**Hand-over after the clinic visit: myoelectric arm and hand**

The customer is a specialist prosthetics maker that sells through fitting clinics. It needs a left below-elbow prosthesis for adults with small hands: a powered five-digit hand, a wrist and a forearm, controlled by the wearer's own muscle signals. Volume is 200 arms a year. Each forearm is made to one wearer's scan.

**Fit**
- Typical wearer: elbow brim to wrist 230 mm; the stump ends 105 mm short of the wrist.
- Forearm at most 80 mm across, to pass a sleeve. Palm at most 85 mm wide without the thumb. Hand at most 190 mm from wrist joint to longest fingertip.
- Complete arm under 950 g.
- Clinics stock skin electrodes of 27 x 18 x 10 mm; two must fit.

**Use**
- Cups, bags, cutlery, keys and uneven objects. Fingers close fully within 1.5 s.
- Key grip 15 N. A grip must hold when power fails.
- Carry a 15.5 kg bag on a hanging arm.
- Withstand 32 N on a fingertip, 44 N sideways on a finger, 40 N on the thumb, and 500 N when the wearer leans on the hand.
- A finger pushed from behind, as in a pocket, must give way and come back.
- The hand can be set anywhere from palm up to palm down. The wearer takes it off with the other hand, without tools.
- 12 hours between charges; recharged overnight.

**Environment and service**
- Indoors and outdoors, dust and light splashes, no immersion.
- Skin-contact materials to ISO 10993.
- Clinics replace a single finger with hand tools.

**Maker**

A small orthopaedic workshop with machining, printing, rubber and resin work, sheet metal, welding, leather and textiles, and painting. Outside firms do castings, plating, heat treatment, springs and electronics.

# The design

## What the loads do inside a hand

Sizes count from the wrist axis, x toward the fingers.

The fingertip load is the hard one. The middle joint is coupled to the knuckle, so the tip moves further than a rigid finger would. Opened wide, a point 30 mm up the fingertip moves 86 mm per radian of knuckle. So 32 N asks 32 x 0.086 = 2.75 N m. The drive's crank is 8 mm long and has an arm of 5.8 mm there: about 480 N on the screw. That is a holding load; the motor never has to make it.

The bag puts 152 N / 4 = 38 N on each finger, 15.5 mm from its knuckle: 0.59 N m, or about 100 N on the screw. The thumb's 40 N at 70 mm is 2.8 N m, over an arm of 6.8 mm 410 N.

## Where five motors can go

| Choice | Taken | Alternative | Why it loses |
|---|---|---|---|
| Finger drive | a 10 mm, 3 W gearmotor for each digit; four lie in the palm | motor inside the finger | it is 33 mm long, and the finger's first segment has 31 mm between pivots |
| | | one such motor for four fingers | at equal grip it closes in 4 x 1.1 = 4.4 s; the limit is 1.5 s |
| Wrist turn | by the other hand, over a ratchet | motor | behind the wrist plug (x = -21) a 33 mm motor reaches -54; the battery starts at -36.5 |
| Thumb swing | by hand, two places 68° apart | sixth motor | 18 mm are free between wrist flange and swing shaft |
| Forearm | printed from the scan | hand laminate | seats for electrodes, board, hatch and wrist would have to be cut into each one |

The fingers stand at 17.5 mm pitch, and their 11.5 mm drive tubes fit side by side. The fifth drive lies inside the thumb.

## A screw that holds when the power is off

Each motor turns a 4 x 0.9 mm lead screw through 24:1. The nut slides in the tube and pulls an 8 mm crank through a short link.

- Motor at its 1.33 A limit: 1.33 x 4.2 = 5.6 mN m.
- After the gearhead: 5.6 x 24 x 0.81 = 109 mN m.
- Nut: 2π x 0.109 / 0.0009 x 0.31 = 235 N.
- Knuckle: 1.65 N m at a 7 mm arm, 1.36 N m fully open. Rated torque is 0.7 N m.
- Speed: 16,600 / 24 / 60 x 0.9 = 10.4 mm/s. The stroke for 90° is 11.3 mm, so 1.1 s.

The lead angle is about 4.8°. A 31% efficient thread has a friction angle near 10°, so the screw can't be driven back and needs no brake. A 4 x 9 mm thrust bearing takes the grip. It lies before the collar in a finger and behind it in the thumb, because one screw is pulled and the other pushed.

## Fingers that curl and yield

A rigid link crosses the first segment from knuckle to fingertip. While the knuckle turns 90°, the tip curls about 96° more.

The crank pin sits in curved slots. A grip pulls on their upper end; a push from behind lets the finger fold 22°, and a torsion spring returns it.

The 44 N sideways, 31 mm from the knuckle, makes 1.36 N m. The two knuckle bushes stand 10.8 mm apart, so each takes 126 N.

A knuckle slides down a dovetail rail from the palm side. One M3 set screw presses a 3 mm ball into a dimple of the chassis and locks it.

## A wrist that turns and lets go

Seven 3.5 mm balls in the hand's spigot lock into a race in the forearm: 152 / 7 = 22 N each under the bag. The same race is the bearing. Four sprung balls click over 24 seats, 15° apart.

Travel is 320°, centred on the handshake position. At either end two pins meet. Twisting on against three springs (3 x 55 N x 7.4 mm = 1.2 N m, beside the ratchet) turns the cam ring and frees the balls. There is no button so far, and one hand does it.

## Leaning on it

The chassis is one 7075 plate with a knuckle bar. Just in front of the wrist flange, an opening for the leads leaves two strips of 7.8 x 4.7 mm, each with a rib of 1.8 x 3.8 mm. 500 N, 5 mm off their centroid, gives 38 + 6 = 44 MPa.

## Materials at 200 a year

No piece earns a die-casting or injection tool.

| Pieces | Material | Process | What it asks of the shape |
|---|---|---|---|
| Forearm shell, panels, hatch, covers, thumb shell | PA12 | powder printing, paint | thin walls, play at printed fits; the drive's seat in the thumb is reamed |
| Fingertips | PA12 | powder printing | both pivots reamed in one jig |
| Inner socket | silicone | cast in a printed mould used once | stainless anchors moulded in |
| Chassis, knuckles, segments, thumb frame | 7075 | milling | corner radii, access from few sides |
| Wrist body, drive tubes, plug carrier | 7075 | turning | bores that must run true to each other cut in one chucking |
| Coupling insert, cam ring | stainless 420 | turned, hardened, ground | stock for grinding the fits and the cam's lobes |
| Spindle nuts | phosphor bronze, nickel plated | turning | thread from one end |
| Bushes | phosphor bronze | turning | flanges locate them |
| Lead screws | stainless 303 | turning | relief behind the thread |
| Pads, gaiter, bellows | chloroprene | moulding | thin skins strip off a core |

Bought: gearmotors with encoders, thrust bearings, balls, rollers, screws, coaxial wrist plug and socket, electrodes, button, charging contact and battery.

## Power and wires through a turning wrist

A 7.4 V, 1,150 mAh pack (53 x 15 x 35 mm) stands on edge in a cradle on the hatch and comes out with it. Foam on both flanks leaves the cells 1.2 mm a side to swell. A four-pole coaxial plug carries supply and both muscle signals at any wrist angle.

Two digits tighten at a time while three run: 2 x 1.33 + 3 x 0.57 = 4.4 A. Wires and plug carry 5 A. Each motor has six fine leads to the controller under the back cover. The thumb's leads are tied at both sides of its joint and make a slack loop under the bellows.

## Order of assembly and service

1. Build the five drives and screw four into the chassis, while their hexagons can be reached.
2. Slide each finger down its rail, lock it, and pin nut to link through the hole of a pivot screw.
3. Add thumb, notched ring and wrist body, then controller, covers, bellows and gaiter.
4. Bond panels and lamination ring to the forearm; screw in the socket; add electrodes, coupling and power board.
5. Twist the hand to its release, push it home and let go. Close the hatch.

Changing a finger is harder. Gaiter and palm cover come off first, and the lock screw is backed off two turns. But the pin that joins nut and link lies between knuckles only 2 mm apart, where no punch reaches it, so a finger can't be taken off by itself. Before the arm is released for sale, nut and link must get a joint that comes apart from the palm side, tested at 480 N.

## Check against the brief

| Target | Verdict |
|---|---|
| 200 a year, made to scan | scan met: no lasting tool is tied to a wearer; 200 a year not shown until the workshop's hours per arm are added up |
| Brim to wrist 230 mm, stump end at 105 mm | met: 228 and 104 mm |
| Forearm 80, palm 85, hand 190 mm | met: about 72, 74 and 173 mm |
| 950 g | met by estimate: 820 g |
| Two stock electrodes | met; pockets in the socket |
| Close in 1.5 s | met by calculation: 1.1 s at 7.4 V, about 1.3 s at 6.5 V, below which the hand only opens |
| Uneven objects | met; each finger stops by itself |
| Key grip 15 N | met briefly: 15 x 0.07 = 1.05 N m, above rated; at least 1.59 N m at peak |
| Holds without power | met; the screw locks itself |
| Bag, finger, thumb and leaning loads | to be tested, first the thrust bearing at 480 N |
| Gives way from behind | met over 22° |
| Palm up to palm down | range met: 320°; "anywhere" is open, as the ratchet holds the hand only every 15°: the buyer must say if that will do, or the ratchet needs finer seats |
| Off without tools | met as drawn; to be tried with one hand once the wrist has its catch |
| 12 hours | to be tested: with the digits at rest and their sensors off, the electronics can take about 0.36 W, so 0.36 x 12 = 4.3 of 8.5 Wh. The buyer must name the grips a day; if the other 4.2 Wh can't feed them, the controller must draw less or the pack grow |
| Overnight charge | met: 1,150 mAh at 0.4 A is about 3 h plus the final taper |
| Dust and splashes | to be tested; neither the finger pivots nor the hand are sealed, so the controller board needs a protective coating first |
| ISO 10993 | to be tested, once a skin-contact grade of silicone is chosen; the model names none |
| Single finger changed with hand tools | missed: the neighbouring knuckles cover the pin of its drive |

Weak spots I accept: an estimated 0.6 to 1.0 mm of play at a fingertip; and three mould prints used up for every socket.

One I don't accept: there is no second catch at the wrist, so a hard twist past the end of travel with a pull takes the hand off, and a full bag or a hot cup falls with it. No arm may be sold until the wrist has a catch that the wearer's other hand must press while it twists. The model still lacks this catch, and it still joins nut and link with the pin that no punch reaches.

design.py (build123d, millimetres) builds the pieces and their assembly, and ends with product, the parts list, where each made piece names the folder of its shop programs. Its other words: bodies: what moves as one, the first standing still; joins: how the copies of a body hold; joints: a tree, each at 0 in the pose drawn; stops: copies that meet at the end of a range; loops: pins that close a linkage; couples: gears, screws, belts and cables; followers: pushed along until they touch; springs: their two ends; order: each copy with the way it comes from, and how far; show: about six seconds of the product at work; stands: false if it is held, hung or bolted down; mounted: what a wall, door or bench holds; slings: cloth or cord fast to two bodies; bends: pressed aside as the other moves; yearly: how many are made in a year; spec: the ratings, loads, sizes and flows of such a product; drives: what moves each axis; tools: tool points with their payload; harnesses: wires and cables with their ends, holds and runs, cut to length. Part 1 of 3:

FILE: design.py
"""Myoelectric below-elbow prosthesis, left: a five-motor hand on a quick-disconnect wrist and a fitted forearm.

X runs from elbow to fingers, Z out of the palm, Y toward the thumb; sizes count from the wrist axis.
"""
import math
from bisect import bisect
from functools import cache
from itertools import accumulate

from build123d import *


AXIS_HEIGHT = 36.8
X, Y, Z = Vector(1, 0, 0), Vector(0, 1, 0), Vector(0, 0, 1)
CUT, KEEP = Mode.SUBTRACT, Mode.INTERSECT
PITCH = {2: 0.4, 2.5: 0.45, 3: 0.5}
CLEAR = {2: 2.4, 3: 3.4}
LEAD_IN, EYE_LEAD = 0.3, 0.15
BOND = 0.1
PRINT_PLAY = 0.3

# Forearm. Rows: x, half width, bottom, top
ARM = [(-232, 29, -21.5, 29), (-214, 31, -23.5, 32), (-200, 33, -29.5, 37.3), (-188, 34, -35, 36.8), (-172, 34, -36.8, 33),
       (-157, 32.5, -35.5, 29.4), (-138, 31.3, -34, 28.7), (-100, 28.5, -30.2, 27.2), (-50, 25.3, -26, 24.7), (-2, 22.5, -22.5, 22.5)]
SHELL_WALL, PANEL_WALL, SOCKET_WALL, RIM_R = 2, 1.5, 2.5, 0.8
PANEL_GAP, PANEL_LIP, PANEL_KEY = 0.5, (43.4, -4.3, -2.3), 6  # the front panel is bedded in adhesive, and stops on a keyed rebate
SOCKET = ARM[:5] + [(-156, 29, -32, 29), (-141, 23, -27, 25), (-127, 21, -23.5, 22), (-113, 18.5, -19, 18), (-105, 15, -15, 14),
                    (-100, 10, -10, 9)]
ROLL = 30  # the edges of brim and panels are drawn on a plane rolled toward the little finger
SHELL_BRIM = [(-160, 45), (-163, 32.6), (-168, 30.4), (-176, 29.6), (-187, 28.4), (-202, 26.6), (-211.5, 23.4), (-217, 19.6), (-219.2, 14.7),
              (-217.5, 9.2), (-213, 3.8), (-206, -3.2), (-202.5, -12.5), (-200, -24), (-198, -45)]
FAR_WING = [(-160, 33.4), (-172, 33.4), (-184, 33.3), (-196, 32.3), (-210, 28.6), (-224, 22)]
SOCKET_BRIM = [(-159, 45), (-161, 34), (-163, 28.6), (-166, 27.4), (-172, 28), (-184, 29.8), (-197.5, 29.6), (-205, 27.8), (-212, 24.8),
               (-219.6, 19.8), (-224.3, 13.6), (-226.8, 4.5), (-227.6, -5), (-227.8, -16), (-227.8, -45)]
ELBOW_WINDOW = [(-216, -45), (-215.6, -15), (-213, -7), (-207.5, -4.3), (-202, -8), (-199, -20), (-197, -45)]
REAR_PANEL = [(-154.5, 45), (-156, 30), (-157, 22), (-156, 13.5), (-153, 4), (-147, -4.2), (-135.6, -9), (-121.5, -7), (-107, -0.5),
              (-97, 6.3), (-87, 13.4), (-77.3, 20.4), (-70.5, 26), (-68, 33), (-68, 45)]
FRONT_PANEL = [(-148, -45), (-140, -30), (-128, -21.5), (-118, -15.5), (-98, -4.7), (-77, 5.6), (-62, 14), (-52, 20.4), (-46, 24.7),
               (-38, 33), (-30, 45)]
WING_SCREWS = [(-210.3, -103), (-210.3, 44)]  # x, degrees from the top
CUP_WALL, CUP_END, CUP_ROOT = 1.5, SOCKET[-1][0] + BOND + SHELL_WALL, [(-144, 40), (-158, -40)]  # the shell's cup round the socket
ANCHOR_D, ANCHOR_LENGTH, ANCHOR_FLANGE, ANCHOR_HOLES, ANCHOR_PAD = 5.5, 2.6, (14, 0.6), (6, 4.8, 2.5), 3.8
HATCH_X, HATCH_LENGTH, HATCH_WIDTH, HATCH_SPAN, HATCH_GAP = -63, 70, 28, 63, 1.8
BEZEL_AT, BEZEL_LENGTH, BEZEL_WIDTH = (-104, -41), 47, 21
FIELD_HEIGHT, FIELD_WALL, FIELD_RIM = 0.9, 2.5, 4
CHARGE_X, BUTTON_X, PANEL_THREAD = -4.7, 12.2, 8
ELECTRODE, ELECTRODE_X, POCKET_WALL = (27, 18, 10), -127, 1.5
BATTERY, BATTERY_Z, CRADLE_WALL, CRADLE_TOP = (53, 15, 35), -24, 1.5, -13  # the pack stands on edge in a cradle on the hatch
CRADLE_SIDE, CRADLE_END, SWELLING, FOAM = 38, 13, 1.2, (36, 1.6, 8)  # foam on both flanks leaves the cells room to swell
GUARD = (50, 9, 1)  # foam on the pack's top edge keeps it off the power board and its screws
POWER_BOARD, POWER_X, POWER_Z, POWER_HOLES = (48, 30, 1.6), -60, 15.5, [(-20, 0), (19, 0)]
POWER_SOCKETS = {"battery": (-7, -10.8), "button": (-4, 11.3), "charger": (-16, 11.3), "open": (10, 11.3), "close": (-17, -11.3), "wrist": (8.2, -10.8)}

# Wrist: size 45 lamination ring
RING_X0, RING_X1, RING_D, RING_TEETH, RING_COVE = 2, 17, 48, 24, (6, 1.1)
LAMINATION_D, LAMINATION_X0, WRIST_FACE, LAMINATION_FLAT = 40, -18, 1.5, (18.5, -14)
INSERT_D, INSERT_BORE, INSERT_X0, INSERT_FLOOR, INSERT_LOCK_X, INSERT_FLANGE = 34, 28, -16.5, -12.4, -11.5, (39, -0.5)
INSERT_ANGLES, INSERT_POCKET, RACE_DEPTH, CARRIER_X0, CARRIER_BOSS = (-45, 45), (3.1, 1), 0.9, -18.8, 25
KEY_PIN, KEY_PROUD, CARRIER_KEY_X, BODY_KEY = (2.5, 6), 2.5, -14.5, (6, -13.5)  # these pins, the pockets and the flat clock hand to socket
LOCK_BALL, LOCK_BALLS, LOCK_X, LOCK_LIP = 3.5, 7, -2.5, (3.2, 13.65)  # a ball's hole narrows to a lip, from this radius on
CAM_D, CAM_BORE, CAM_X0, CAM_X1, CAM_FLOOR, RELEASE = 22.4, 10.5, -4.5, 0.7, 0.8, 17
CAM_RAMP, CAM_VALLEY = [(0, 11.32), (6, 11.07), (12, 10.75)], (11.45, 7, 2.6)  # degrees and radius; radius, length and width
RATCHET_R, RATCHET_SEATS, RATCHET_ANGLES, RATCHET_BALL, RATCHET_SEAT, RATCHET_LIP = 17.5, 24, (0, 90, 180, 270), 4, 2.2, (3.4, 0.3)
TRIP_R, TRIP_D, TRIP_SEAT, TRIP_LENGTH, CAM_PIN_X0, STOP_DEPTH, COLLAR_FACE = 8.7, 3, 2.98, 14, -11.7, 1.9, WRIST_FACE + 0.1
CAM_SPRING_R, CAM_SPRING_ANGLES, SPRING_WINDOW = 7.4, (0, 90, 180), (10.3, 2.1)  # reach and depth of the windows in cam ring and wrist body
WRIST_D, SPIGOT_D, SPIGOT_X0, FLANGE_X0, FLANGE_X1, FLANGE_FLAT = 42, INSERT_BORE - 0.06, -12, 13, 17, 19.5
WRIST_SCREWS = [(sy * 12, sz * 12) for sy in (-1, 1) for sz in (-1, 1)]
PLUG_THREAD, SOCKET_THREAD, COAX_PITCH, SOCKET_D, SOCKET_COLLAR, SOCKET_SEAT = 10, 9, 0.75, CAM_BORE - 0.1, 13.4, CAM_FLOOR + SPRING_WINDOW[1]
# The travel is centred on the handshake position, so that the release begins 70 degrees beyond palm up and beyond palm down
HANDSHAKE, WRIST_TURN = ROLL + 90, 180 - 2 * math.degrees(math.asin(TRIP_D / 2 / TRIP_R))

# Coil springs, with their forces as fitted
RATCHET_SPRING = dict(wire=0.6, outer=3.9, active_coils=8, free_length=12.8, fitted_length=8.35)  # 17.5 N
CAM_SPRING = dict(wire=0.8, outer=4, active_coils=6, free_length=10.9, fitted_length=10.2)  # 13 N, and 55 N with the cam ring open
SWING_SPRING = dict(wire=1.2, outer=6, active_coils=4, free_length=11.2, fitted_length=9.3)  # 78 N

# Palm, over the gaiter. Rows: x, half width, bottom, top, fullness below and above, height of the widest line
PALM = [(15, 24, -24, 24, 2, 2, 0), (21, 24.5, -23.3, 23.3, 2, 2, 0), (27, 29.3, -22.7, 25, 2.3, 2.1, 0), (35, 34, -22, 29, 3, 2.2, -1),
        (45, 36, -22, 28.3, 3.6, 2.3, -2), (62, 36.2, -21.5, 24.3, 4, 2.6, -3), (76, 36.3, -20.5, 18.8, 4.5, 3.2, -3),
        (86, 36.4, -19.2, 15.3, 5.4, 3.9, -3), (91, 36.4, -17.7, 13.3, 6.5, 4.4, -3), (97, 36.2, -15.5, 9.5, 6.5, 4.6, -3)]
BACK_PANEL = [(36, 5, -20, -12, 3, 2, -15), (44, 15, -23.2, -12, 3, 2, -15), (57, 20, -24.2, -12, 3.5, 2, -15),
              (71, 22, -23.2, -12, 4, 2, -15), (82, 22, -21.7, -12, 4, 2, -15), (88, 19, -17, -12, 4, 2, -15)]
GAITER_WALL, COVER_WALL, SEAM_Z = 1.2, 1.2, -4.5
COVER_GAP = (29.5, 61.5)  # the palm cover slides on past the thumb, and a tongue of the back cover closes it
COVER_X0, GAITER_X0 = 17.2, 21
COVER_FRONT = [(91.1, -45), (91.1, -33), (92.2, -18), (94.2, -15), (94.2, 15), (92.2, 18), (91.1, 33), (91.1, 45)]
GAITER_NOTCH = [(90, -21.5), (85, -19), (82.6, -16.5), (82.2, -12), (83, -5), (84.5, 2), (88.5, 7), (100, 9)]
GAITER_WINDOW = [(100, -26), (82, -26), (60, -22), (44, -16), (36, 0), (44, 16), (60, 22), (82, 26), (100, 26)]
BACK_STUDS, PALM_STUDS = [(x, way * 112) for x in (50, 74) for way in (-1, 1)], [(78, -50), (78, 50)]  # x, degrees from the top
STUD_D, STUD_HEAD = 3, 4.2
INLAY_AT, INLAY_LENGTH, INLAY_WIDTH = (57.5, -4.2), 39, 11
PAD_HEIGHT, RIB = 1.2, [(-0.8, -0.25), (-0.25, 0.75), (0.25, 0.75), (0.8, -0.25)]
PAD_SIDE = [(48, 34), (42, 26.5), (38.8, 23), (38.5, 19), (41.4, 13.5), (47, 9.7), (55, 7), (65, 5.8), (74, 6.5), (83, 8.3), (90, 9.6), (100, 11)]
PAD_PLAN = [(34, -17), (46, -15), (58, -12), (66, -4), (71, 12), (78, 22), (90.5, 24)]
PAD_RIBS = [[(40.9, -56), (43.6, -58), (46.7, -62), (49.2, -67)], [(41, -50), (45.6, -54), (51.8, -62), (55.2, -70)],
            [(43.2, -44), (48.6, -53), (56.9, -62), (60.6, -71)], [(49, -42), (54.7, -55), (62.4, -64), (65.7, -72)],
            [(55.4, -43), (60.8, -56), (67.6, -64), (70.8, -72)], [(61.1, -44), (65.9, -57), (72.6, -65), (75.3, -72)],
            [(65.8, -45), (70.3, -57), (76.8, -65), (79.8, -70)], [(70.1, -44), (74.3, -56), (80.2, -64), (83.6, -68)],
            [(73.7, -43), (77.6, -55), (83, -62), (86.4, -66)], [(76.9, -42), (80.4, -53), (85, -60), (88.4, -63)],
            [(80.2, -40), (82.8, -50), (86, -56), (88.6, -59)], [(83, -38), (84.8, -46), (86.8, -51), (88.6, -54)],
            [(85.6, -32), (86.4, -38), (87.4, -43), (88.6, -47)],
            *([(x, -24), (x + 0.4, 12), (x + 2.4, 42)] for x in (74, 78, 82, 86))]  # x, degrees from the top

# Fingers, each about its knuckle pin: x and y of that pin, fan angle, fingertip
FINGER_PITCH, KNUCKLE_Z = 17.5, -3.3
FINGERS = {"index": (101.6, 1.5 * FINGER_PITCH, 4.5, "Long"), "middle": (104.6, FINGER_PITCH / 2, 1, "Long"),
           "ring": (104.6, -FINGER_PITCH / 2, -1, "Ring"), "little": (101.6, -1.5 * FINGER_PITCH, -4.5, "Little")}
FINGER_RANGE = [-35, 55]
SEGMENT_LENGTH, SEGMENT_ANGLE, TIP_ANGLE = 31, 48, 70
LINK_PIVOT, TIP_PIVOT = (-6.8, 6.1), (-7.2, -4.5)  # of the coupling link: in the knuckle, in the fingertip
FINGER_HALF, ARM_IN, CHEEK_OUT, CHEEK_IN, FORK_OUT, FORK_IN, LUG_OUT, LUG_IN = 7.7, 6.2, 6.1, 4.7, 4.6, 3.5, 3.3, 1.6
PIN_D, TIP_PIN_D, BUSH_D, BUSH_PRESS, LINK_PIN_D, DOG_D, RUN = 3, 4, 4, 0.03, 2.02, 2.2, 0.04
PRESS_D, LOOSE_D, TIP_PIN_SEAT, BARREL_DEPTH, KEY_SOCKET = 2, 2.07, 3.9, 4.8, (1.5, -0.8)
PIN_NECK, BUSH_FLANGE, BALL_D, LOCK_SEAT = (3.02, 1.4), (4.8, 0.3), 3, 2.6
WINDOW_BEVEL, KNUCKLE_FACET = 0.5, 0.3
PIVOT_THREAD, PIVOT_PITCH, PIVOT_SHANK, PIVOT_SEAT = 3, 0.35, 1.05, (3.05, 1.4)
SEGMENT_EDGE = [(3.9, 1.8), (12.5, -3), (26.4, 1.4), (28, 2.2), (29.7, 2.8), (34.1, 0), (31, -3.1), (26.5, -4.9), (22.6, -7.6), (21.8, -9.5),
                (22, -11.6), (11, -14.2), (0.8, -12.3), (-0.3, -7.4), (-2.9, -3.2), (-2.4, 3.6)]
SEGMENT_WINDOW = [(4.8, -6.4), (11, -6.7), (17, -7.6), (18.2, -9.1), (17.2, -10.5), (11, -11.6), (4.4, -10.3), (3, -8.2)]
WEB_X0, WEB_X1, BRIDGE_Z, LEDGE_Z = 4.1, 11, -11, -3
CRANK, CRANK_ANGLE, FREE_FOLD, LUG_R, CLEVIS_LENGTH, CLEVIS_R, CLEVIS_HALF = 8, 75, 22, 3, 9, 2.2, 1.25
CRANK_PIN, CRANK_SEAT, CRANK_BORE, CRANK_BUSH, CRANK_FLANGE = (2.5, 6.3), 2.48, 2.53, 3.5, (4.4, 0.3)
KNUCKLE_REAR, KNUCKLE_BOTTOM, KNUCKLE_STEP, KNUCKLE_EYE = -9.6, -12.4, -4.6, 3.3
RAIL_ROOT, RAIL_LIP, RAIL_FACE, RAIL_HALF, RAIL_NECK, RAIL_FLOOR, RAIL_TOP, LOCK_Z = -14.4, -11.7, -9, 5, 3.3, -8.3, 0.5, -5.6
RAIL_SLOPE = 25  # the rail is a dovetail, whose neck lets the knuckle's hooks pass the spindle nut
COUPLER_TOP = [(-0.5, 2.3), (7, 3.2), (12, 4.9), (19.3, 4.9), (20.6, 2.7), (26, 1.7)]
COUPLER_BOTTOM = [(24, -2.2), (20.6, -0.6), (17.5, 1), (11, 0.8), (0.8, -2.2)]
FORK_X, TONGUE_X, TONGUE_HALF = 17.8, 19.8, 1.5
LINK_PAD = [(7.2, 2.2), (7.4, 4.2), (9.5, 5.7), (12.5, 6.6), (18.4, 6.6), (19.2, 5.4), (19.2, 3), (15, 1.2), (9, 0.6)]
# The return spring holds the open finger with 17 N mm, over three times the moment of its weight, and rides on an arbor
SPRING_WIRE, SPRING_R, SPRING_TURNS, SPRING_PITCH, SPRING_LEGS, SPRING_PRELOAD, SPRING_Y = 0.7, 2.65, 11, 0.75, (5.5, 7.5), 80, 4.2
SPRING_ARBOR = (3.1, 4, 9)
TIP_LENGTHS = {"Little": 30, "Ring": 34, "Long": 38.5}
TIP = [(-11.4, 6.2, -6.4, -2.6, 4, 4), (-9.5, 6.8, -9, -0.6, 4, 5), (-5.5, 7.3, -12.1, 1.4, 3.2, 6), (0, 7.4, -12.4, 3, 2.8, 6),
       (4, 7.3, -12.4, 2.6, 2.6, 4.5), (9, 7, -12.3, 0, 2.5, 3.2), (13, 6.7, -11.9, -0.6, 2.5, 3), (19, 6.3, -10, 0.6, 2.5, 3),
       (24, 5.7, -7.7, 1.1, 2.5, 3), (27.5, 4.6, -5.9, 0.2, 2.4, 2.6), (29.3, 3.1, -4.8, -1.1, 2.2, 2.2), (30, 1.2, -3.6, -2.4, 2, 2)]
TIP_SEAM = [(6, 6), (6.2, 1), (7.2, -3.5), (9.5, -6.6), (14, -7.2), (20, -6), (26, -4.6), (33, -4.4)]
TIP_OPENING, OPENING_FLARE = (19, -3.2, 12, 3.2, 11), 0.5  # centre, length, width, lean
TIP_BEVEL = (1.6, -2)  # how far the edge of the root's recess runs out over 2 of the flank

# Drive cartridge, along the finger's x, DRIVE_Z above the knuckle pin
DRIVE_Z, NUT_D, NUT_NOSE, NUT_THREAD_END, NUT_REAR, NUT_SLOT, SCREW_D, SCREW_LEAD = 6.1, 6.5, 2.3, -1.6, -18.6, 2.7, 4, 0.9
TUBE_D, TUBE_THREAD, TUBE_PITCH, TUBE_RELIEF, TUBE_MOUTH, BAR_FACE, TUBE_SHOULDER, TUBE_REAR = 11.5, 10, 0.5, 1.5, -14.8, -15.4, -21.6, -44
TUBE_HEX, GEAR_FLATS, GEAR_LENGTH = (10, -30, -24), 9, 9.5  # for spanners
BEARING, BEARING_X, SCREW_TIP, GEAR_FACE, MOTOR_D, MOTOR_LENGTH = (4, 9, 4), -33, -16.8, -38.9, 10, 33  # thrust bearing F4-9M
COLLAR_D, COLLAR, THRUST_WASHER, SCREW_RELIEF, DRIVE_HEX = 8, 1.3, (4.1, 8, 0.5), (-31.6, -33.6, 2.6), (2, -36.5)
# A grip pulls on a finger's screw and pushes on the thumb's, so the bearing lies before the one collar and behind the other
FINGER_COLLAR_X, THUMB_COLLAR_X = BEARING_X - BEARING[2], GEAR_FACE + BEARING[2] + COLLAR
WIPER, WIPER_X = (6.3, 0.6), -17.6  # keeps grit out of the nut's guide; the hand isn't sealed, and the tube breathes through the greased thread
MOTOR_REAR, MOTOR_PILOT = GEAR_FACE - MOTOR_LENGTH, GEAR_FACE - 1.7

# Chassis and controller
PLATE_Z0, PLATE_Z1, BAR_Z0, BAR_Z1, BAR_SIDE, GUSSET_TOP, POST_X, PILOT = -8, -3.3, -12.8, 9, 6.2, 0.5, 57, (20, 1)
PLATE_EDGE = [(FLANGE_X1, 17.8), (31, 17.8, 4), (43, 24.5, 4), (84, 24.5)]
GUSSET = [(FLANGE_X1 - 1, 9.5), (FLANGE_X1, 9.5), (FLANGE_X1, 12.8, 3.2), (34, 12.8), (34, 14.6), (FLANGE_X1, 14.6, 3.2), (FLANGE_X1, 18),
          (FLANGE_X1 - 1, 18)]
BOARD, BOARD_X, BOARD_Z, BOARD_NOTCH = (40, 52, 1.2), 58, -9, (-11.5, 8.5, 22)
BOARD_HOLES = [(-9, -21.5), (-9, 11), (16.5, -21.5), (16.5, 21.5)]
CONTROLLER_SOCKETS = {"index": (-16.8, -20.8), "middle": (-16.8, -10.9), "wrist": (-14, 3), "ring": (-16.8, 10.9), "little": (-16.8, 20.8),
                      "thumb": (-5.5, 18.8), "swing": (3.5, 18.8)}
PROGRAM_BUTTON, BUTTON_SEAT, TAIL_POCKET, TAIL_DEPTH = (0.5, 0), -17, (40, 46, -5, 5), 1.8
BACK_SCREWS, PALM_SCREWS = [(85.5, -16), (85.5, 16)], [(86, 0, BAR_Z1), (30, -4.5, 18)]

# Thumb, about its bend pin. Rows along the thumb
THUMB_PIVOT, THUMB_ANGLE, THUMB_RANGE, SWING_Z, SWING = (38.5, 17.5, 25), 45, [-20, 40], 15.5, 68
THUMB = [(15, 9.6, -1.5, 13), (22, 9.8, -2.6, 14.6), (28, 10, -3, 15.4), (36, 10, -3, 15.3), (42, 9.8, -2.6, 15.1), (54, 9.3, -1.9, 14.9),
         (68, 8.9, -1.1, 14.5), (74, 8.5, -0.7, 12.5), (79, 7, 1.4, 10.5), (82.5, 3.5, 6, 9.2)]
THUMB_PAD = [(35, 10.7, -3.8, 16), (42, 10.5, -3.7, 15.8), (54, 10.1, -3.1, 15.6), (68, 9.7, -2.4, 15.2), (74, 9.4, -2.4, 13.2),
             (80, 8.1, -0.7, 10.8), (83.8, 5.8, 2.6, 9), (85.5, 2, 5.6, 7.6)]
THUMB_FULLNESS = 2.4
THUMB_SEAM = [(47, -12), (40.5, -3.6), (37.9, 0.6), (40.4, 5.4), (46.6, 7.5), (54.6, 7), (62.5, 5.2), (69.3, 2.9),
              (75.4, 3.4), (80, 6.2), (83, 9.4), (92, 20)]
ANCHOR_ANGLE, EAR_SCREW, WIRE_WAY, YOKE_BAND, THUMB_EYE = 105, (18.5, 7.1), (-6.1, 3), (4.6, 9.6), 3.2
ANCHOR_LEAN, ROCKER_EAR = 180 + THUMB_ANGLE - ANCHOR_ANGLE, CRANK_BUSH + 2.1
YOKE_KNEE, YOKE_ROOT, HAUNCH_END = 16, 2, 6.8  # radii ease the roots of the yoke's arms, and a haunch that of the rocker's tail
SHAFT_D, HUB_R, HUB_X0, HUB_X1, HUB_TOP, SADDLE_LUG, TRIM_X = 6, 6.1, 40, 54, 20, 5, 47.5
SADDLE_SCREWS, SADDLE_WALL, SADDLE_TOP, SADDLE_TOE, TIE_AT = [(-5, 13.5), (4, 13.5)], (2.6, 11), 21.5, 12, (29.4, 5.5)
STOP_AT, SENSOR_AT, ROCKER_TAIL, SHAFT_HEAD, SHAFT_SLOT = (51, 19), (43, 19), (-3, -0.5), (7.5, 1.3), (1.2, 0.7)
SIDE_STOP_X, SIDE_STOP_FACE, SADDLE_EYE = 51.5, (3.3, 7.5), 4.8  # the face's ends count along the bracket's flank
DETENT_X, DETENT_R, ROLLER, ROLLER_SLOT, SADDLE_BOSS = 47, 7.15, (3, 11.8), 2.7, (-2, 54.4)
TUBE_SEAT, CUFF_BEAD = TUBE_D + 0.02, 11  # the thumb shell's seat on the drive tube, and the fold under which its bead lies
# Bellows folds: rear x and z, front x and z, middle y, half width, roll; the first and the last lie beyond its rims
BELLOWS = [(29, 15, 62, 15, 17, 15, 26), (29, 18.3, 62, 18.3, 18.6, 15, 26), (29, 21.6, 62, 21.6, 20.2, 15, 25),
           (27.2, 30, 62.4, 24.2, 22, 16.4, 13), (30, 33.6, 61, 26.8, 18.5, 12.2, 9), (31.2, 37, 67.2, 30.2, 15, 21, 1),
           (32, 41.2, 68.8, 34, 15, 21.4, -1), (38.8, 42.6, 59, 35.6, 17.5, 12.6, -3), (38.8, 44.2, 58.8, 37.8, 17.5, 12.6, -3),
           (37.4, 46, 64, 39.8, 15.4, 17.8, -3), (37.8, 49.4, 65.2, 42.8, 15.4, 17.8, -3), (42.4, 52.8, 65, 45.2, 17.5, 12, -4),
           (45.2, 55, 66, 46.8, 17.5, 11.1, -4), (48.2, 58, 68, 49.4, 17.5, 10.9, -4)]
BELLOWS_WALL = 0.8  # the folds are deepest toward the palm, and keep about a fifth of spare length wherever the thumb stands
BELLOWS_FOOT = ((45.5, 19.5, 20), 23.5)  # middle and reach of its flange, which laps 8 mm under the gaiter


def polar(radius, angle, about=(0, 0)):
    return about[0] + radius * math.cos(math.radians(angle)), about[1] + radius * math.sin(math.radians(angle))


def pitched(at, angle=0):
    """A frame at (x, z) whose x axis is raised by the angle."""
    return Pos(at[0], 0, at[1]) * Rot(0, -angle, 0)


def facing(at, way):
    """A frame whose z axis points the given way."""
    return Plane(Vector(at), z_dir=way).location


def spot(frame, x=0, y=0, z=0):
    return (frame * Pos(x, y, z)).position


def heading(frame, way):
    return spot(frame, *way) - frame.position


def outline(points, radius=0):
    """A polygon; a third number at a corner is its own radius."""
    with BuildSketch(mode=Mode.PRIVATE) as sketch:
        with BuildLine():
            Polyline([p[:2] for p in points], close=True)
        make_face()
        for p in points:
            if r := (p[2] if len(p) > 2 else radius):
                fillet(sketch.vertices().sort_by_distance((*p[:2], 0))[0], r)
    return sketch.sketch


def curved(points, *corners):
    """A spline closed by straight lines over the corners."""
    with BuildSketch(mode=Mode.PRIVATE) as sketch:
        with BuildLine():
            Spline(points)
            Polyline(points[-1], *corners, points[0])
        make_face()
    return sketch.sketch


def arched(points):
    """A closed chain of arcs: every second point lies in the middle of one."""
    with BuildSketch(mode=Mode.PRIVATE) as sketch:
        with BuildLine():
            for k in range(0, len(points), 2):
                ThreePointArc(points[k], points[k + 1], points[(k + 2) % len(points)])
        make_face()
    return sketch.sketch


def oblong(u0, u1, v0, v1, radius=0):
    return outline([(u0, v0), (u1, v0), (u1, v1), (u0, v1)], radius)


def slot(at, length, width, lean=0):
    with BuildSketch(mode=Mode.PRIVATE) as sketch:
        with Locations(at):
            SlotOverall(length, width, rotation=lean)
    return sketch.sketch


def arc_slot(radius, middle, angle, width):
    with BuildSketch(mode=Mode.PRIVATE) as sketch:
        SlotArc(Edge.make_three_point_arc(*(polar(radius, middle + k * angle / 2) for k in (1, 0, -1))), width)
    return sketch.sketch


def oval(at, length, width):
    with BuildSketch(mode=Mode.PRIVATE) as sketch:
        with Locations(at):
            Circle(length / 2) if length == width else Ellipse(length / 2, width / 2)
    return sketch.sketch


def along_x(sketch, x0, x1, mode=Mode.ADD, frame=Pos()):
    """Extrudes a sketch in (y, z)."""
    return extrude(frame * (Plane.YZ.offset(x0) * sketch), x1 - x0, dir=heading(frame, X), mode=mode)


def along_y(sketch, y0, y1, mode=Mode.ADD, frame=Pos()):
    """Extrudes a sketch in (x, z)."""
    return extrude(frame * (Plane.XZ.offset(-y0) * sketch), y1 - y0, dir=heading(frame, Y), mode=mode)


def along_z(sketch, z0, z1, mode=Mode.ADD, frame=Pos()):
    """Extrudes a sketch in (x, y)."""
    return extrude(frame * (Plane.XY.offset(z0) * sketch), z1 - z0, dir=heading(frame, Z), mode=mode)


def turned(profile, axis=Axis.X):
    """Revolves (place along the axis, diameter) points."""
    half = outline([(place, d / 2) for place, d in profile])
    return revolve(Plane(origin=(0, 0, 0), x_dir=axis.direction, z_dir=Y) * half, axis)


def peg(at, way, d, length, mode=Mode.ADD):
    return add(Solid.make_cylinder(d / 2, length, Plane(Vector(at), z_dir=way)), mode=mode)


def bore(at, way, d, depth):
    return peg(at, way, d, depth, CUT)


def sink(at, way, d):
    """A 90 degree countersink or ball seat."""
    return add(Solid.make_cone(d / 2, 0, d / 2, Plane(Vector(at), z_dir=way)), mode=CUT)


def eye(at, d, half):
    """A pin's hole along y at (x, z), with a lead-in on both flanks."""
    bore((at[0], -half - 1, at[1]), Y, d, 2 * half + 2)
    for way in (-1, 1):
        sink((at[0], way * half, at[1]), Y * -way, d + 2 * EYE_LEAD)


def ball_lift(ball, rim):
    """How high a ball's centre stands over a round rim that it lies in."""
    return math.sqrt(ball ** 2 - rim ** 2) / 2


def tapped(at, way, d, depth, pitch=None):
    """A blind thread, with its core hole running on past the tap."""
    pitch = pitch or PITCH[d]
    bore(at, way, d, depth)
    bore(at, way, d - pitch, depth + 2 * pitch)


def hexagon(across):
    return outline([polar(across / math.sqrt(3), 60 * k) for k in range(6)])


def blend(rows, place):
    """The row at a place, on cubics through the given rows that never overshoot them."""
    k = min(max(bisect([r[0] for r in rows], place) - 1, 0), len(rows) - 2)
    step = rows[k + 1][0] - rows[k][0]
    t, row = (place - rows[k][0]) / step, []
    for i in range(len(rows[0])):
        rates = [(rows[j + 1][i] - rows[j][i]) / (rows[j + 1][0] - rows[j][0]) for j in (max(k - 1, 0), k, min(k + 1, len(rows) - 2))]
        p, q = (2 * a * b / (a + b) if a * b > 0 else 0 for a, b in zip(rates, rates[1:]))
        row.append(rows[k][i] + t * t * (3 - 2 * t) * (rows[k + 1][i] - rows[k][i]) + step * t * (1 - t) * ((1 - t) * p - t * q))
    return row


def section(rows, x, grow=0):
    """Half width, bottom, top, both fullnesses and the widest line at x, moved outward by grow."""
    row, before, after = (blend(rows, x + dx) for dx in (0, -1, 1))
    half, bottom, top = (row[i] + way * grow * math.hypot(1, (after[i] - before[i]) / 2) for i, way in ((1, 1), (2, -1), (3, 1)))
    return half, bottom, top, *(row[4:6] or (2, 2)), row[6] if len(row) > 6 else (bottom + top) / 2


def on_section(x, sizes, angle):
    half, bottom, top, below, above, mid = sizes
    dz, dy = polar(1, angle)
    high, n = (top - mid, above) if dz > 0 else (mid - bottom, below)
    reach = (abs(dy / half) ** n + abs(dz / high) ** n) ** (-1 / n)
    return Vector(x, reach * dy, mid + reach * dz)


def on_skin(rows, x, angle, grow=0):
    """A frame on a skin, so many degrees from the top: x along it, z out of it."""
    def point(dx, turn):
        return on_section(x + dx, section(rows, x + dx, grow), angle + turn)
    ahead, around = point(1, 0) - point(-1, 0), point(0, 1) - point(0, -1)
    return Plane(point(0, 0), x_dir=ahead, z_dir=ahead.cross(around)).location


def skin(rows, grow=0, ends=None, stations=28, points=32):
    """A smooth solid through the rows."""
    x0, x1 = ends or (rows[0][0], rows[-1][0])
    wires = []
    for k in range(stations):
        t = k / (stations - 1)
        x = x0 + (x1 - x0) * (t - math.sin(2 * math.pi * t) / 10)
        sizes = section(rows, x, grow)
        fine = [on_section(x, sizes, 180 + a) for a in range(361)]
        run = [0, *accumulate((b - a).length for a, b in zip(fine, fine[1:]))]
        marks = [(bisect(run, s := run[-1] * j / points) - 1, s) for j in range(points)]
        ring = [on_section(x, sizes, 180 + i + (s - run[i]) / (run[i + 1] - run[i])) for i, s in marks]
        wires.append(Wire([Edge.make_spline(ring, periodic=True, parameters=list(range(points + 1)))]))
    return Solid.make_loft(wires)


@cache
def arm_skin(grow):
    return skin(ARM, grow, (ARM[0][0], 0), 36, 20)


@cache
def palm_skin(grow):
    return skin(PALM, grow, points=40)


ROLLED = Rot(ROLL, 0, 0)
BEZEL = on_skin(ARM, *BEZEL_AT)
SOCKET_SCREWS = [*(on_skin(ARM, *at) for at in WING_SCREWS), facing((CUP_END, 0, 0), X)]
ANCHORS = [frame * Pos(0, 0, -SHELL_WALL - BOND) for frame in SOCKET_SCREWS]
HATCH_SCREWS = [on_skin(ARM, HATCH_X + way * HATCH_SPAN / 2, 180) for way in (-1, 1)]
ELECTRODES = [on_skin(SOCKET, ELECTRODE_X, angle, -SHELL_WALL - SOCKET_WALL - 2) for angle in (-90, 90)]
POWER = Pos(POWER_X, 0, POWER_Z) * Rot(180, 0, 0)
CONTROLLER = Pos(BOARD_X, 0, BOARD_Z) * Rot(180, 0, 0)

KNUCKLES = [Pos(x, y, KNUCKLE_Z) * Rot(0, 0, fan) for x, y, fan, _ in FINGERS.values()]
SEGMENT = pitched((0, 0), SEGMENT_ANGLE)
FINGERTIP = pitched(polar(SEGMENT_LENGTH, SEGMENT_ANGLE), TIP_ANGLE)
COUPLER_SPAN = spot(FINGERTIP * pitched(TIP_PIVOT)) - spot(pitched(LINK_PIVOT))
COUPLER_LENGTH = COUPLER_SPAN.length
COUPLER = pitched(LINK_PIVOT, math.degrees(math.atan2(COUPLER_SPAN.Z, COUPLER_SPAN.X)))


def clevis_frame(crank_angle):
    """The clevis link, from the nut's pin to the crank's."""
    x, z = polar(CRANK, crank_angle)
    lean = math.asin((z - DRIVE_Z) / CLEVIS_LENGTH)
    return pitched((x - CLEVIS_LENGTH * math.cos(lean), DRIVE_Z), math.degrees(lean))


THUMB_X, THUMB_Y, THUMB_Z = THUMB_PIVOT
THUMB_FRAME = Pos(THUMB_PIVOT) * Rot(0, -THUMB_ANGLE, 0)
THUMB_DRIVE = THUMB_FRAME * Rot(0, 0, 180)
DIGITS = [(frame, CRANK_ANGLE) for frame in KNUCKLES] + [(THUMB_DRIVE, ANCHOR_ANGLE)]
CARTRIDGES = [frame * Pos(0, 0, DRIVE_Z) for frame, _ in DIGITS]
CLEVISES = [frame * clevis_frame(angle) for frame, angle in DIGITS]
NUTS = [frame * Pos(clevis_frame(angle).position) for frame, angle in DIGITS]
SWING_FRAME = Pos(0, THUMB_Y, SWING_Z)
TIE_HOLES = [(TIE_AT[0] + dx, TIE_AT[1], PALM_SCREWS[1][2]) for dx in (-2, 2)]
# Detents, z toward the spring. Greased, the ratchet holds 1.3 N m and the thumb's swing 0.7 N m
RATCHET_BALLS = [facing((WRIST_FACE + ball_lift(RATCHET_BALL, RATCHET_SEAT), *polar(RATCHET_R, angle)), X) for angle in RATCHET_ANGLES]
SWING_ROLLER = facing((DETENT_X, THUMB_Y - DETENT_R, SWING_Z), -Y)
RATCHET_NEST = ball_lift(RATCHET_BALL, RATCHET_SPRING["outer"] - 2 * RATCHET_SPRING["wire"])
SWING_REACH = ROLLER[0] / 2 + SWING_SPRING["fitted_length"]
CAM_SPRINGS = [Rot(angle, 0, 0) * Pos((CAM_X1 + CAM_FLOOR) / 2, CAM_SPRING_R, -CAM_SPRING["fitted_length"] / 2) for angle in CAM_SPRING_ANGLES]
LOCK_ANGLES = [360 * k / LOCK_BALLS - 90 for k in range(LOCK_BALLS)]
LOCK_WAYS = [Vector(0, *polar(1, angle)) for angle in LOCK_ANGLES]
CAM_PIN_AT, TRIP_AT = polar(TRIP_R, LOCK_ANGLES[0]), polar(TRIP_R, LOCK_ANGLES[0] + HANDSHAKE + 180)
FINGER_BALL_X = RAIL_FACE - LOCK_SEAT / 2 + BALL_D / math.sqrt(2)
INSERT_WAYS = [Vector(0, *polar(1, angle)) for angle in INSERT_ANGLES]


# Forearm

def bezel_outline(grow):
    return oblong(-BEZEL_LENGTH / 2 - grow, BEZEL_LENGTH / 2 + grow, -BEZEL_WIDTH / 2 - grow, BEZEL_WIDTH / 2 + grow, 6.5 + grow)


def round_rims(piece, before=0):
    """Blends the long edges of the outer skin that lie before an x."""
    outside, *others = piece.faces().sort_by(SortBy.AREA, reverse=True)
    rims = [edge for face in others for edge in face.edges() if edge.length > 15 and edge.center().X < before]
    fillet([edge for edge in outside.edges() if edge in rims], RIM_R)


def about_hatch(length, width):
    return oblong(HATCH_X - length / 2, HATCH_X + length / 2, -width / 2, width / 2)


def hatch_opening():
    cradle = oval((HATCH_X, 0), HATCH_LENGTH - 2, HATCH_WIDTH - 2) & about_hatch(BATTERY[0] + 2 * CRADLE_WALL + 1.4, 40)
    return cradle + about_hatch(BATTERY[0] + 1, BATTERY[1] + 1)


def electrode_block(grow, z0, z1):
    with BuildPart() as block:
        along_z(electrode_outline(grow), z0, z1)
        fillet(block.edges().group_by(Axis.Z)[-1], 2.5 + grow)
    return block.part


def insert_key_holes():
    for way in INSERT_WAYS:
        bore((INSERT_LOCK_X, 0, 0), way, CLEAR[3], 30)


def panel_lip(outer, play=0):
    inner, key = PANEL_LIP[0] - 2 * play, PANEL_KEY / 2 - play
    return oval((0, 0), outer, outer) - oval((0, 0), inner, inner) - oblong(-key, key, -outer, 0)


def make_forearm_shell():
    with BuildPart() as room:
        add(skin(ARM, -SHELL_WALL, (CUP_ROOT[1][0] - 1, 1), 24, 20))
        along_y(outline([*CUP_ROOT, (5, -40), (5, 40)]), -40, 40, KEEP)
        add(skin(SOCKET, CUP_WALL - SHELL_WALL, (CUP_ROOT[1][0] - 1, SOCKET[-1][0]), 16, 20), mode=CUT)
        along_x(oval((0, -0.5), 20, 20), SOCKET[-1][0] - 3, CUP_END, CUT)
        for frame in ELECTRODES:
            along_z(electrode_outline(POCKET_WALL + CUP_WALL), -3, 25, CUT, frame)
        bore((LAMINATION_X0, 0, 0), X, 60, 30)
        for x, y in POWER_HOLES:
            bore(spot(POWER, x, y), Z, 6.5, 15)
        for frame in HATCH_SCREWS:
            bore(spot(frame), heading(frame, -Z), 7, 5)
    with BuildPart() as shell:
        add(arm_skin(0))
        add(room.part, mode=CUT)
        add(skin(SOCKET, -SHELL_WALL, (SOCKET[0][0] - 1, SOCKET[-1][0] + BOND), points=20), mode=CUT)
        for frame in ELECTRODES:  # seats that back the electrodes' pockets, and the way for their plugs
            add(frame * electrode_block(POCKET_WALL + BOND, -3, ELECTRODE[2] + POCKET_WALL), mode=CUT)
            along_x(oblong(-4, 4, 3.5, 9.5, 1), 10, 24, CUT, frame)
        along_y(curved(SHELL_BRIM[1:], (ARM[-1][0], -45), (ARM[-1][0], 45), SHELL_BRIM[0]), -50, 50, KEEP, ROLLED)
        along_y(curved(FAR_WING, (FAR_WING[-1][0], 45), (FAR_WING[0][0], 45)), -50, 50, CUT)
        round_rims(shell, SHELL_BRIM[0][0])
        bore((LAMINATION_X0 - 1, 0, 0), X, LAMINATION_D + PRINT_PLAY, 30)
        flat, flat_end = LAMINATION_FLAT  # keys the lamination ring
        along_x(oblong(-8, 8, flat + PRINT_PLAY, LAMINATION_D / 2 + 0.5), LAMINATION_X0, flat_end - 0.5)
        along_x(panel_lip(50, PANEL_GAP), PANEL_LIP[1], 0, CUT)
        insert_key_holes()
        along_z(hatch_opening(), -40, -15, CUT)
        along_z(bezel_outline(-1.8), -8, 5, CUT, BEZEL)
        for frame in ANCHORS:  # flat seats for the anchors
            peg(spot(frame), heading(frame, Z), ANCHOR_D + 1, 1)
            bore(spot(frame), heading(frame, -Z), ANCHOR_D + 1, 1)
        for frame in SOCKET_SCREWS:
            bore(spot(frame, z=2), heading(frame, -Z), CLEAR[3], 6)
            bore(spot(frame, z=-0.2), heading(frame, Z), 6.2, 3)
        for frame in HATCH_SCREWS:
            bore(spot(frame, z=1), heading(frame, -Z), 3, 7)
        for x, y in POWER_HOLES:
            bore(spot(POWER, x, y), Z, 3, 5.3)
    return shell.part


def make_rear_panel():
    with BuildPart() as panel:
        add(arm_skin(PANEL_WALL))
        along_y(curved(REAR_PANEL), -50, 50, KEEP, ROLLED)
        add(arm_skin(BOND / 2), mode=CUT)
        round_rims(panel)
        along_z(bezel_outline(0.25), -8, 5, CUT, BEZEL)
    return panel.part


def make_front_panel():
    with BuildPart() as panel:
        add(arm_skin(PANEL_WALL))
        along_y(curved(FRONT_PANEL, (ARM[-1][0], 45), (ARM[-1][0], -45)), -50, 50, KEEP, ROLLED)
        add(arm_skin(PANEL_GAP), mode=CUT)
        along_z(oval((HATCH_X, 0), HATCH_LENGTH + 2 * HATCH_GAP, HATCH_WIDTH + 2 * HATCH_GAP), -40, -15, CUT)
        insert_key_holes()
        round_rims(panel)
        along_x(panel_lip(2 * ARM[-1][1] + 2 * PANEL_GAP + 0.8), *PANEL_LIP[1:])
    return panel.part


def make_hatch():
    length, width = BATTERY[0] + 0.8, BATTERY[1] + 2 * SWELLING
    with BuildPart() as room:
        add(arm_skin(0))
        along_z(about_hatch(length + 2 * CRADLE_WALL, CRADLE_END) + about_hatch(CRADLE_SIDE, width + 2 * CRADLE_WALL), -40, CRADLE_TOP, CUT)
    with BuildPart() as hatch:
        add(arm_skin(PANEL_WALL + 0.7))
        along_z(oval((HATCH_X, 0), HATCH_LENGTH, HATCH_WIDTH), -40, 0, KEEP)
        add(room.part, mode=CUT)
        along_z(about_hatch(length, width), BATTERY_Z, 0, CUT)
        round_rims(hatch)
        for frame in HATCH_SCREWS:
            bore(spot(frame, z=-1), heading(frame, Z), CLEAR[2], 5)
            bore(spot(frame, z=2), heading(frame, Z), 4.5, 2)
            sink(spot(frame, z=2), heading(frame, -Z), 4.5)
    return hatch.part


def make_bezel():
    with BuildPart() as bezel:
        add(arm_skin(PANEL_WALL + 0.7))
        along_z(bezel_outline(0), -8, 5, KEEP, BEZEL)
        add(arm_skin(BOND / 2), mode=CUT)
        along_z(bezel_outline(-2), -3.5, 0.5, frame=BEZEL)
        loft([BEZEL * Pos(0, 0, FIELD_HEIGHT + rise) * bezel_outline(2 * rise - FIELD_RIM) for rise in (0, 1.5)], ruled=True, mode=CUT)
        along_z(bezel_outline(-3.5), -5, FIELD_HEIGHT - FIELD_WALL, CUT, BEZEL)
        for x in (CHARGE_X, BUTTON_X):
            bore(spot(BEZEL, x, 0, 3), heading(BEZEL, -Z), PANEL_THREAD + 0.3, 8)
    return bezel.part


def limb_form(polish=0):
    """The corrected scan of the residual limb, flattened where the silicone is thickened round the anchors"""
    with BuildPart() as cast:
        add(skin(SOCKET, -SHELL_WALL - SOCKET_WALL - polish, (SOCKET[0][0] - 3, SOCKET[-1][0] - ANCHOR_PAD), points=20))
        for frame in ANCHORS[:2]:
            add(frame * Pos(0, 0, -ANCHOR_PAD) * Solid.make_cone(ANCHOR_FLANGE[0] / 2 + 1, ANCHOR_FLANGE[0] / 2 + 7, 3), mode=CUT)
        add([frame * electrode_block(-0.15, -3, ELECTRODE[2]) for frame in ELECTRODES])
    return cast.part

def socket_form():
    with BuildPart() as form:
        add(skin(SOCKET, -SHELL_WALL - BOND, points=20))
        along_y(curved(SOCKET_BRIM, (-90, -45), (-90, 45)), -50, 50, KEEP, ROLLED)
        along_y(curved(ELBOW_WINDOW), -50, 50, CUT, ROLLED)
        round_rims(form, SHELL_BRIM[0][0])
        for frame in ELECTRODES:  # pockets that hold the electrodes 2 proud, with a notch for the leads
            add(frame * electrode_block(POCKET_WALL, 0, ELECTRODE[2] + POCKET_WALL))
            along_z(oblong(ELECTRODE[0] / 2 - 2, ELECTRODE[0], -2.5, 2.5, 1), 4.8, 15, CUT, frame)
        for frame in ANCHORS:
            bore(spot(frame, z=-1), heading(frame, Z), ANCHOR_D, 2)
    return form.part


def make_inner_socket():
    with BuildPart() as socket:
        add(socket_form())
        add(limb_form(), mode=CUT)
        add([frame * anchor_blank() for frame in ANCHORS], mode=CUT)
    return socket.part


def anchor_keys():
    count, radius, _ = ANCHOR_HOLES
    return [(*polar(radius, 360 * k / count), -ANCHOR_LENGTH) for k in range(count)]


def anchor_blank():
    flange, shoulder = ANCHOR_FLANGE[0], ANCHOR_FLANGE[1] - ANCHOR_LENGTH
    with BuildPart() as blank:
        turned([(0, 0), (0, ANCHOR_D), (shoulder, ANCHOR_D), (shoulder, flange), (-ANCHOR_LENGTH, flange), (-ANCHOR_LENGTH, 0)], Axis.Z)
        for at in anchor_keys():
            bore(at, Z, ANCHOR_HOLES[2], ANCHOR_FLANGE[1])
    return blank.part


def make_socket_anchor():
    """Primed and moulded into the socket, whose silicone runs through the holes of its flange."""
    with BuildPart() as anchor:
        add(anchor_blank())
        bore((0, 0, 0), -Z, 3, ANCHOR_LENGTH)
    return anchor.part


def electrode_outline(grow):
    x, y = ELECTRODE[0] / 2 + grow, ELECTRODE[1] / 2 + grow
    return oblong(-x, x, -y, y, 3)


def make_notched_ring():
    x0, x1, root = RING_X0, RING_X1, RING_D - 3
    with BuildPart() as ring:
        turned([(x0, WRIST_D + 1.6), (x0, root + 0.4), (x0 + 1.3, RING_D), (x1 - 1.6, RING_D), (x1, root + 0.4), (x1, WRIST_D + 0.3),
                (x0 + 1.3, WRIST_D + 0.3), (x0 + 1.3, WRIST_D + 1.6)])
        revolve(oval(((x0 + x1) / 2, RING_D / 2 + RING_COVE[0] / 2 - RING_COVE[1]), RING_COVE[0], RING_COVE[0]), Axis.X, mode=CUT)
        fillet(ring.edges().filter_by(GeomType.CIRCLE).filter_by(lambda edge: abs(2 * edge.radius - RING_D) < 0.01), 1.2)
        notch = outline([(root / 2, -0.9, 0.8), (root / 2, 0.9, 0.8), (RING_D / 2 + 0.5, 2), (RING_D / 2 + 0.5, -2)])
        along_x(Sketch() + [place * notch for place in PolarLocations(0, RING_TEETH)], x0, x1, CUT)
        for way in (-1, 1):  # keys on the flats of the chassis flange
            along_x(oblong(-8, 8, way * (FLANGE_FLAT + PRINT_PLAY / 2), way * (WRIST_D / 2 + 0.2)), FLANGE_X0 + 0.1, x1)
    return ring.part


# Palm skin

def fold_frame(row):
    rear_x, rear_z, front_x, front_z, y, _, roll = row
    lean = math.degrees(math.atan2(rear_z - front_z, front_x - rear_x))
    return Pos((rear_x + front_x) / 2, y, (rear_z + front_z) / 2) * Rot(0, lean, 0) * Rot(-roll, 0, 0)


def fold_outline(row, grow):
    return oval((0, 0), math.dist(row[:2], row[2:4]) + 2 * grow, 2 * (row[5] + grow))


def thumb_opening(grow):
    along_z(fold_outline(BELLOWS[1], grow), -6, 20, CUT, fold_frame(BELLOWS[1]))


def fold(place):
    rows = [(k, *row) for k, row in enumerate(BELLOWS)]
    return [(a + b) / 2 for a, b in zip(blend(rows, place - 0.2), blend(rows, place + 0.2))][1:]


def on_bellows(place, angle):
    row = fold(place)
    return spot(fold_frame(row), polar(math.dist(row[:2], row[2:4]) / 2, angle)[0], polar(row[5], angle)[1])


def bellows_skin(inset, steps=3):
    last, wires = len(BELLOWS) - 1, []
    for k in range(last * steps + 1):
        place, ring = k / steps, []
        up, at_end = heading(fold_frame(fold(place)), Z), max(0, 1 - min(place, last - place)) ** 2
        for angle in range(90, 450, 20):
            ahead = on_bellows(min(place + 0.4, last), angle) - on_bellows(max(place - 0.4, 0), angle)
            inward = ahead.cross(on_bellows(place, angle + 5) - on_bellows(place, angle - 5)).normalized()
            ring.append(on_bellows(place, angle) + (inward - up * inward.dot(up) * at_end) * inset)
        wires.append(Wire([Edge.make_spline(ring, periodic=True, parameters=list(range(len(ring) + 1)))]))
    return Solid.make_loft(wires)


def bellows_foot(depth, grow=0):
    """What lies round the thumb's opening, down to a depth under the gaiter."""
    middle, reach = BELLOWS_FOOT
    with BuildPart() as foot:
        with Locations(facing(middle, heading(fold_frame(BELLOWS[1]), Z))):
            Sphere(reach + grow)
        add(palm_skin(-GAITER_WALL - depth), mode=CUT)
    return foot.part


def bellows_form():
    with BuildPart() as form:
        add(bellows_foot(BELLOWS_WALL + COVER_WALL))
        add(palm_skin(-GAITER_WALL), mode=KEEP)
        add(bellows_skin(0))
        along_z(oval((0, 0), 30, 30), 0, 8, CUT, fold_frame(BELLOWS[-2]))
    return form.part


def make_bellows():
    with BuildPart() as bellows:
        add(bellows_form())
        add(bellows_skin(BELLOWS_WALL), mode=CUT)
        add(palm_skin(-GAITER_WALL - BELLOWS_WALL), mode=CUT)
    return bellows.part


def palm_plan(x0):
    return outline([(x0, -45), *COVER_FRONT, (x0, 45)])


def gaiter_form():
    with BuildPart() as form:
        add(palm_skin(0))
        along_z(palm_plan(GAITER_X0), -40, 40, KEEP)
        along_y(curved(GAITER_NOTCH, (100, -25)), -50, 50, CUT)
        along_z(curved(GAITER_WINDOW), -40, -10, CUT)
        along_y(slot(INLAY_AT, INLAY_LENGTH + 0.4, INLAY_WIDTH + 0.4), -50, -25, CUT)
        thumb_opening(0)
    return form.part


def gaiter_core():
    """The palm under the gaiter, less the studs that button the gaiter into the covers"""
    neck = -COVER_WALL - 0.3
    with BuildPart() as stud:
        turned([(0.8, 0), (0.8, STUD_D), (neck, STUD_D), (neck, STUD_HEAD), (neck - 0.3, STUD_HEAD), (neck - 1.2, STUD_D - 0.6), (neck - 1.2, 0)], Axis.Z)
    with BuildPart() as core:
        add(palm_skin(-GAITER_WALL))
        add([on_skin(PALM, *at, -GAITER_WALL) * stud.part for at in BACK_STUDS + PALM_STUDS], mode=CUT)
    return core.part


def stud_holes(places):
    for at in places:
        along_z(oval((0, 0), STUD_D + 0.1, STUD_D + 0.1), -3, 1, CUT, on_skin(PALM, *at, -GAITER_WALL))


def make_gaiter():
    with BuildPart() as gaiter:
        add(gaiter_form())
        add(gaiter_core(), mode=CUT)
    return gaiter.part


def make_inlay():
    with BuildPart() as inlay:
        add(palm_skin(0.1))
        along_y(slot(INLAY_AT, INLAY_LENGTH, INLAY_WIDTH), -50, -25, KEEP)
        add(palm_skin(-GAITER_WALL), mode=CUT)
    return inlay.part


def pad_rib(rib):
    """A ridge that follows the pad, and dies away at both ends."""
    marks, wires = [(k, *at) for k, at in enumerate(rib)], []
    for k, size in enumerate((0.55, 0.9, 1, 1, 1, 1, 1, 1, 0.9, 0.55)):
        here, ahead = (on_skin(PALM, *blend(marks, k * (len(rib) - 1) / 9 + d)[1:], PAD_HEIGHT) for d in (0, 0.05))
        out = heading(here, Z)
        across = (ahead.position - here.position).cross(out).normalized()
        wires.append(Wire.make_polygon([here.position + (across * u + out * v) * size for u, v in RIB]))
    return Solid.make_loft(wires)


def palm_pad_form():
    with BuildPart() as form:
        add(skin(PALM, PAD_HEIGHT, (PAD_PLAN[0][0] - 1, PALM[-1][0]), 14))
        along_y(curved(PAD_SIDE, (100, 34)), -50, 50, KEEP)
        along_z(curved(PAD_PLAN, (PAD_PLAN[-1][0], -45), (PAD_PLAN[0][0], -45)), 0, 40, KEEP)
        fillet(form.faces().sort_by(Axis.Z)[-1].edges(), RIM_R)
        add([pad_rib(rib) for rib in PAD_RIBS])
    return form.part


def make_palm_pad():
    with BuildPart() as pad:
        add(palm_pad_form())
        add(palm_skin(0), mode=CUT)
    return pad.part


def make_palm_cover():
    with BuildPart() as room:
        add(palm_skin(-GAITER_WALL - COVER_WALL))
        add(bellows_foot(BELLOWS_WALL + COVER_WALL, 0.5 + COVER_WALL), mode=CUT)
        for x, y, z in PALM_SCREWS:
            bore((x, y, z), Z, 7, 15)
    with BuildPart() as cover:
        add(palm_skin(-GAITER_WALL))
        along_z(palm_plan(COVER_X0), SEAM_Z + 0.1, 40, KEEP)
        add(room.part, mode=CUT)
        add(bellows_foot(BELLOWS_WALL, 0.5), mode=CUT)  # the seat that backs the bellows' flange
        thumb_opening(0.1)
        along_z(oblong(*COVER_GAP, BELLOWS[1][4], 45), SEAM_Z, 40, CUT)
        stud_holes(PALM_STUDS)
        bore(spot(pitched(STOP_AT)), -Y, 3.5, 40)  # for the key of the thumb's stop screw
        for x, y, z in PALM_SCREWS:
            bore((x, y, z), Z, CLEAR[2], 15)
            bore((x, y, z + 1.5), Z, 4.4, 15)
    return cover.part


def make_back_cover():
    button = spot(CONTROLLER, *PROGRAM_BUTTON)
    with BuildPart() as room:
        add(palm_skin(-GAITER_WALL - COVER_WALL))
        add(bellows_foot(BELLOWS_WALL + COVER_WALL, 0.5 + COVER_WALL), mode=CUT)
        for x, y in BACK_SCREWS:
            bore((x, y, BAR_Z0), -Z, 7, 15)
        bore((button.X, button.Y, BUTTON_SEAT), -Z, 14, 10)
    with BuildPart() as reach:
        along_z(palm_plan(COVER_X0), -40, SEAM_Z - 0.1)
        along_y(outline([(COVER_GAP[0] + 0.2, -10), (COVER_GAP[0] + 0.2, 3), (36, 11, 2), (COVER_GAP[1] - 0.2, 11, 2), (COVER_GAP[1] - 0.2, -10)]), 20, 45)
    with BuildPart() as cover:
        add(palm_skin(-GAITER_WALL))
        add(skin(BACK_PANEL, stations=16))
        add(reach.part, mode=KEEP)
        add(room.part, mode=CUT)
        add(bellows_foot(BELLOWS_WALL, 0.5), mode=CUT)
        stud_holes(BACK_STUDS)
        bore(button, -Z, 10.5, 20)  # program button
        for x, y in BACK_SCREWS:
            bore((x, y, BAR_Z0), -Z, CLEAR[2], 15)
            bore((x, y, BAR_Z0 - 1.5), -Z, 4.4, 15)
    return cover.part


# Fingers

def stretched(rows, size):
    """Fingertips share their root, and differ in length beyond it."""
    factor = (TIP_LENGTHS[size] - 4) / (TIP[-1][0] - 4)
    return [(x if x < 4 else 4 + (x - 4) * factor, *rest) for x, *rest in rows]


@cache
def tip_skin(size):
    return skin(stretched(TIP, size), points=28)


def tip_pad_side(size):
    seam = stretched(TIP_SEAM, size)
    return curved(seam, (70, seam[-1][1]), (70, 30), (seam[0][0], 30))


def fingertip(size):
    with BuildPart() as tip:
        add(tip_skin(size))
        along_y(tip_pad_side(size), -10, 10, CUT)
        recess = outline([(-14, 6), (5, 6), (4.6, -2, 3), (-0.6, -6, 6), (-4.4, -11, 3), (-4.6, -15), (-14, -15)])
        for way in (-1, 1):
            floor, flank = (Plane.XZ.offset(way * (ARM_IN - PRINT_PLAY + rise)) for rise in (0, 2))
            loft([floor * recess, flank * (Pos(TIP_BEVEL) * recess)], ruled=True, mode=CUT)
        mouth = outline([(-14, 6), (2.4, 6), (2.4, -1.5, 1), (-4.5, -8, 2), (-14, -8)])
        along_y(mouth, -TONGUE_HALF - PRINT_PLAY, TONGUE_HALF + PRINT_PLAY, CUT)
        bore((0, -10, 0), Y, PIN_D, 20)
        bore(spot(pitched(TIP_PIVOT), y=-10), Y, TIP_PIN_SEAT, 20)
        for way in (-1, 1):
            bore(spot(pitched(TIP_PIVOT), y=way * (ARM_IN - 1)), Y * way, 5.6, 3)
    return tip.part


def tip_pad_form(size):
    """The whole fingertip, with the side opening or the grip grooves of its pad."""
    x, z, length, width, lean = TIP_OPENING
    with BuildPart() as form:
        add(tip_skin(size))
        if size == "Long":
            for place in range(22, 36, 3):
                bore((place, -10, section(stretched(TIP, size), place)[2]), Y, 1.2, 20)
        else:
            frame, flares = pitched(stretched([(x, z)], size)[0], lean), [(y, 2 * OPENING_FLARE * (y / 6) ** 2) for y in (-8, 0, 8)]
            loft([frame * (Plane.XZ.offset(y) * oval((0, 0), length + 2 * more, width + more)) for y, more in flares], mode=CUT)
    return form.part


def tip_pad(size):
    with BuildPart() as pad:
        add(tip_pad_form(size))
        along_y(tip_pad_side(size), -10, 10, KEEP)
    return pad.part


def make_long_fingertip():
    return fingertip("Long")


def make_ring_fingertip():
    return fingertip("Ring")


def make_little_fingertip():
    return fingertip("Little")


def make_long_tip_pad():
    return tip_pad("Long")


def make_ring_tip_pad():
    return tip_pad("Ring")


def make_little_tip_pad():
    return tip_pad("Little")


def fold_slot():
    """The crank pin's bushes pull on the upper end; the rest lets the finger fold when it is pushed."""
    return arc_slot(CRANK, CRANK_ANGLE - SEGMENT_ANGLE - FREE_FOLD / 2, FREE_FOLD, CRANK_BUSH + RUN)


def lug_outline():
    top = polar(CRANK, CRANK_ANGLE - SEGMENT_ANGLE)[1] + LUG_R
    return outline([(WEB_X0, -5), (WEB_X0, top, LUG_R), (9.3, top, LUG_R), (WEB_X1, 2.2, 4), (WEB_X1, -5)])
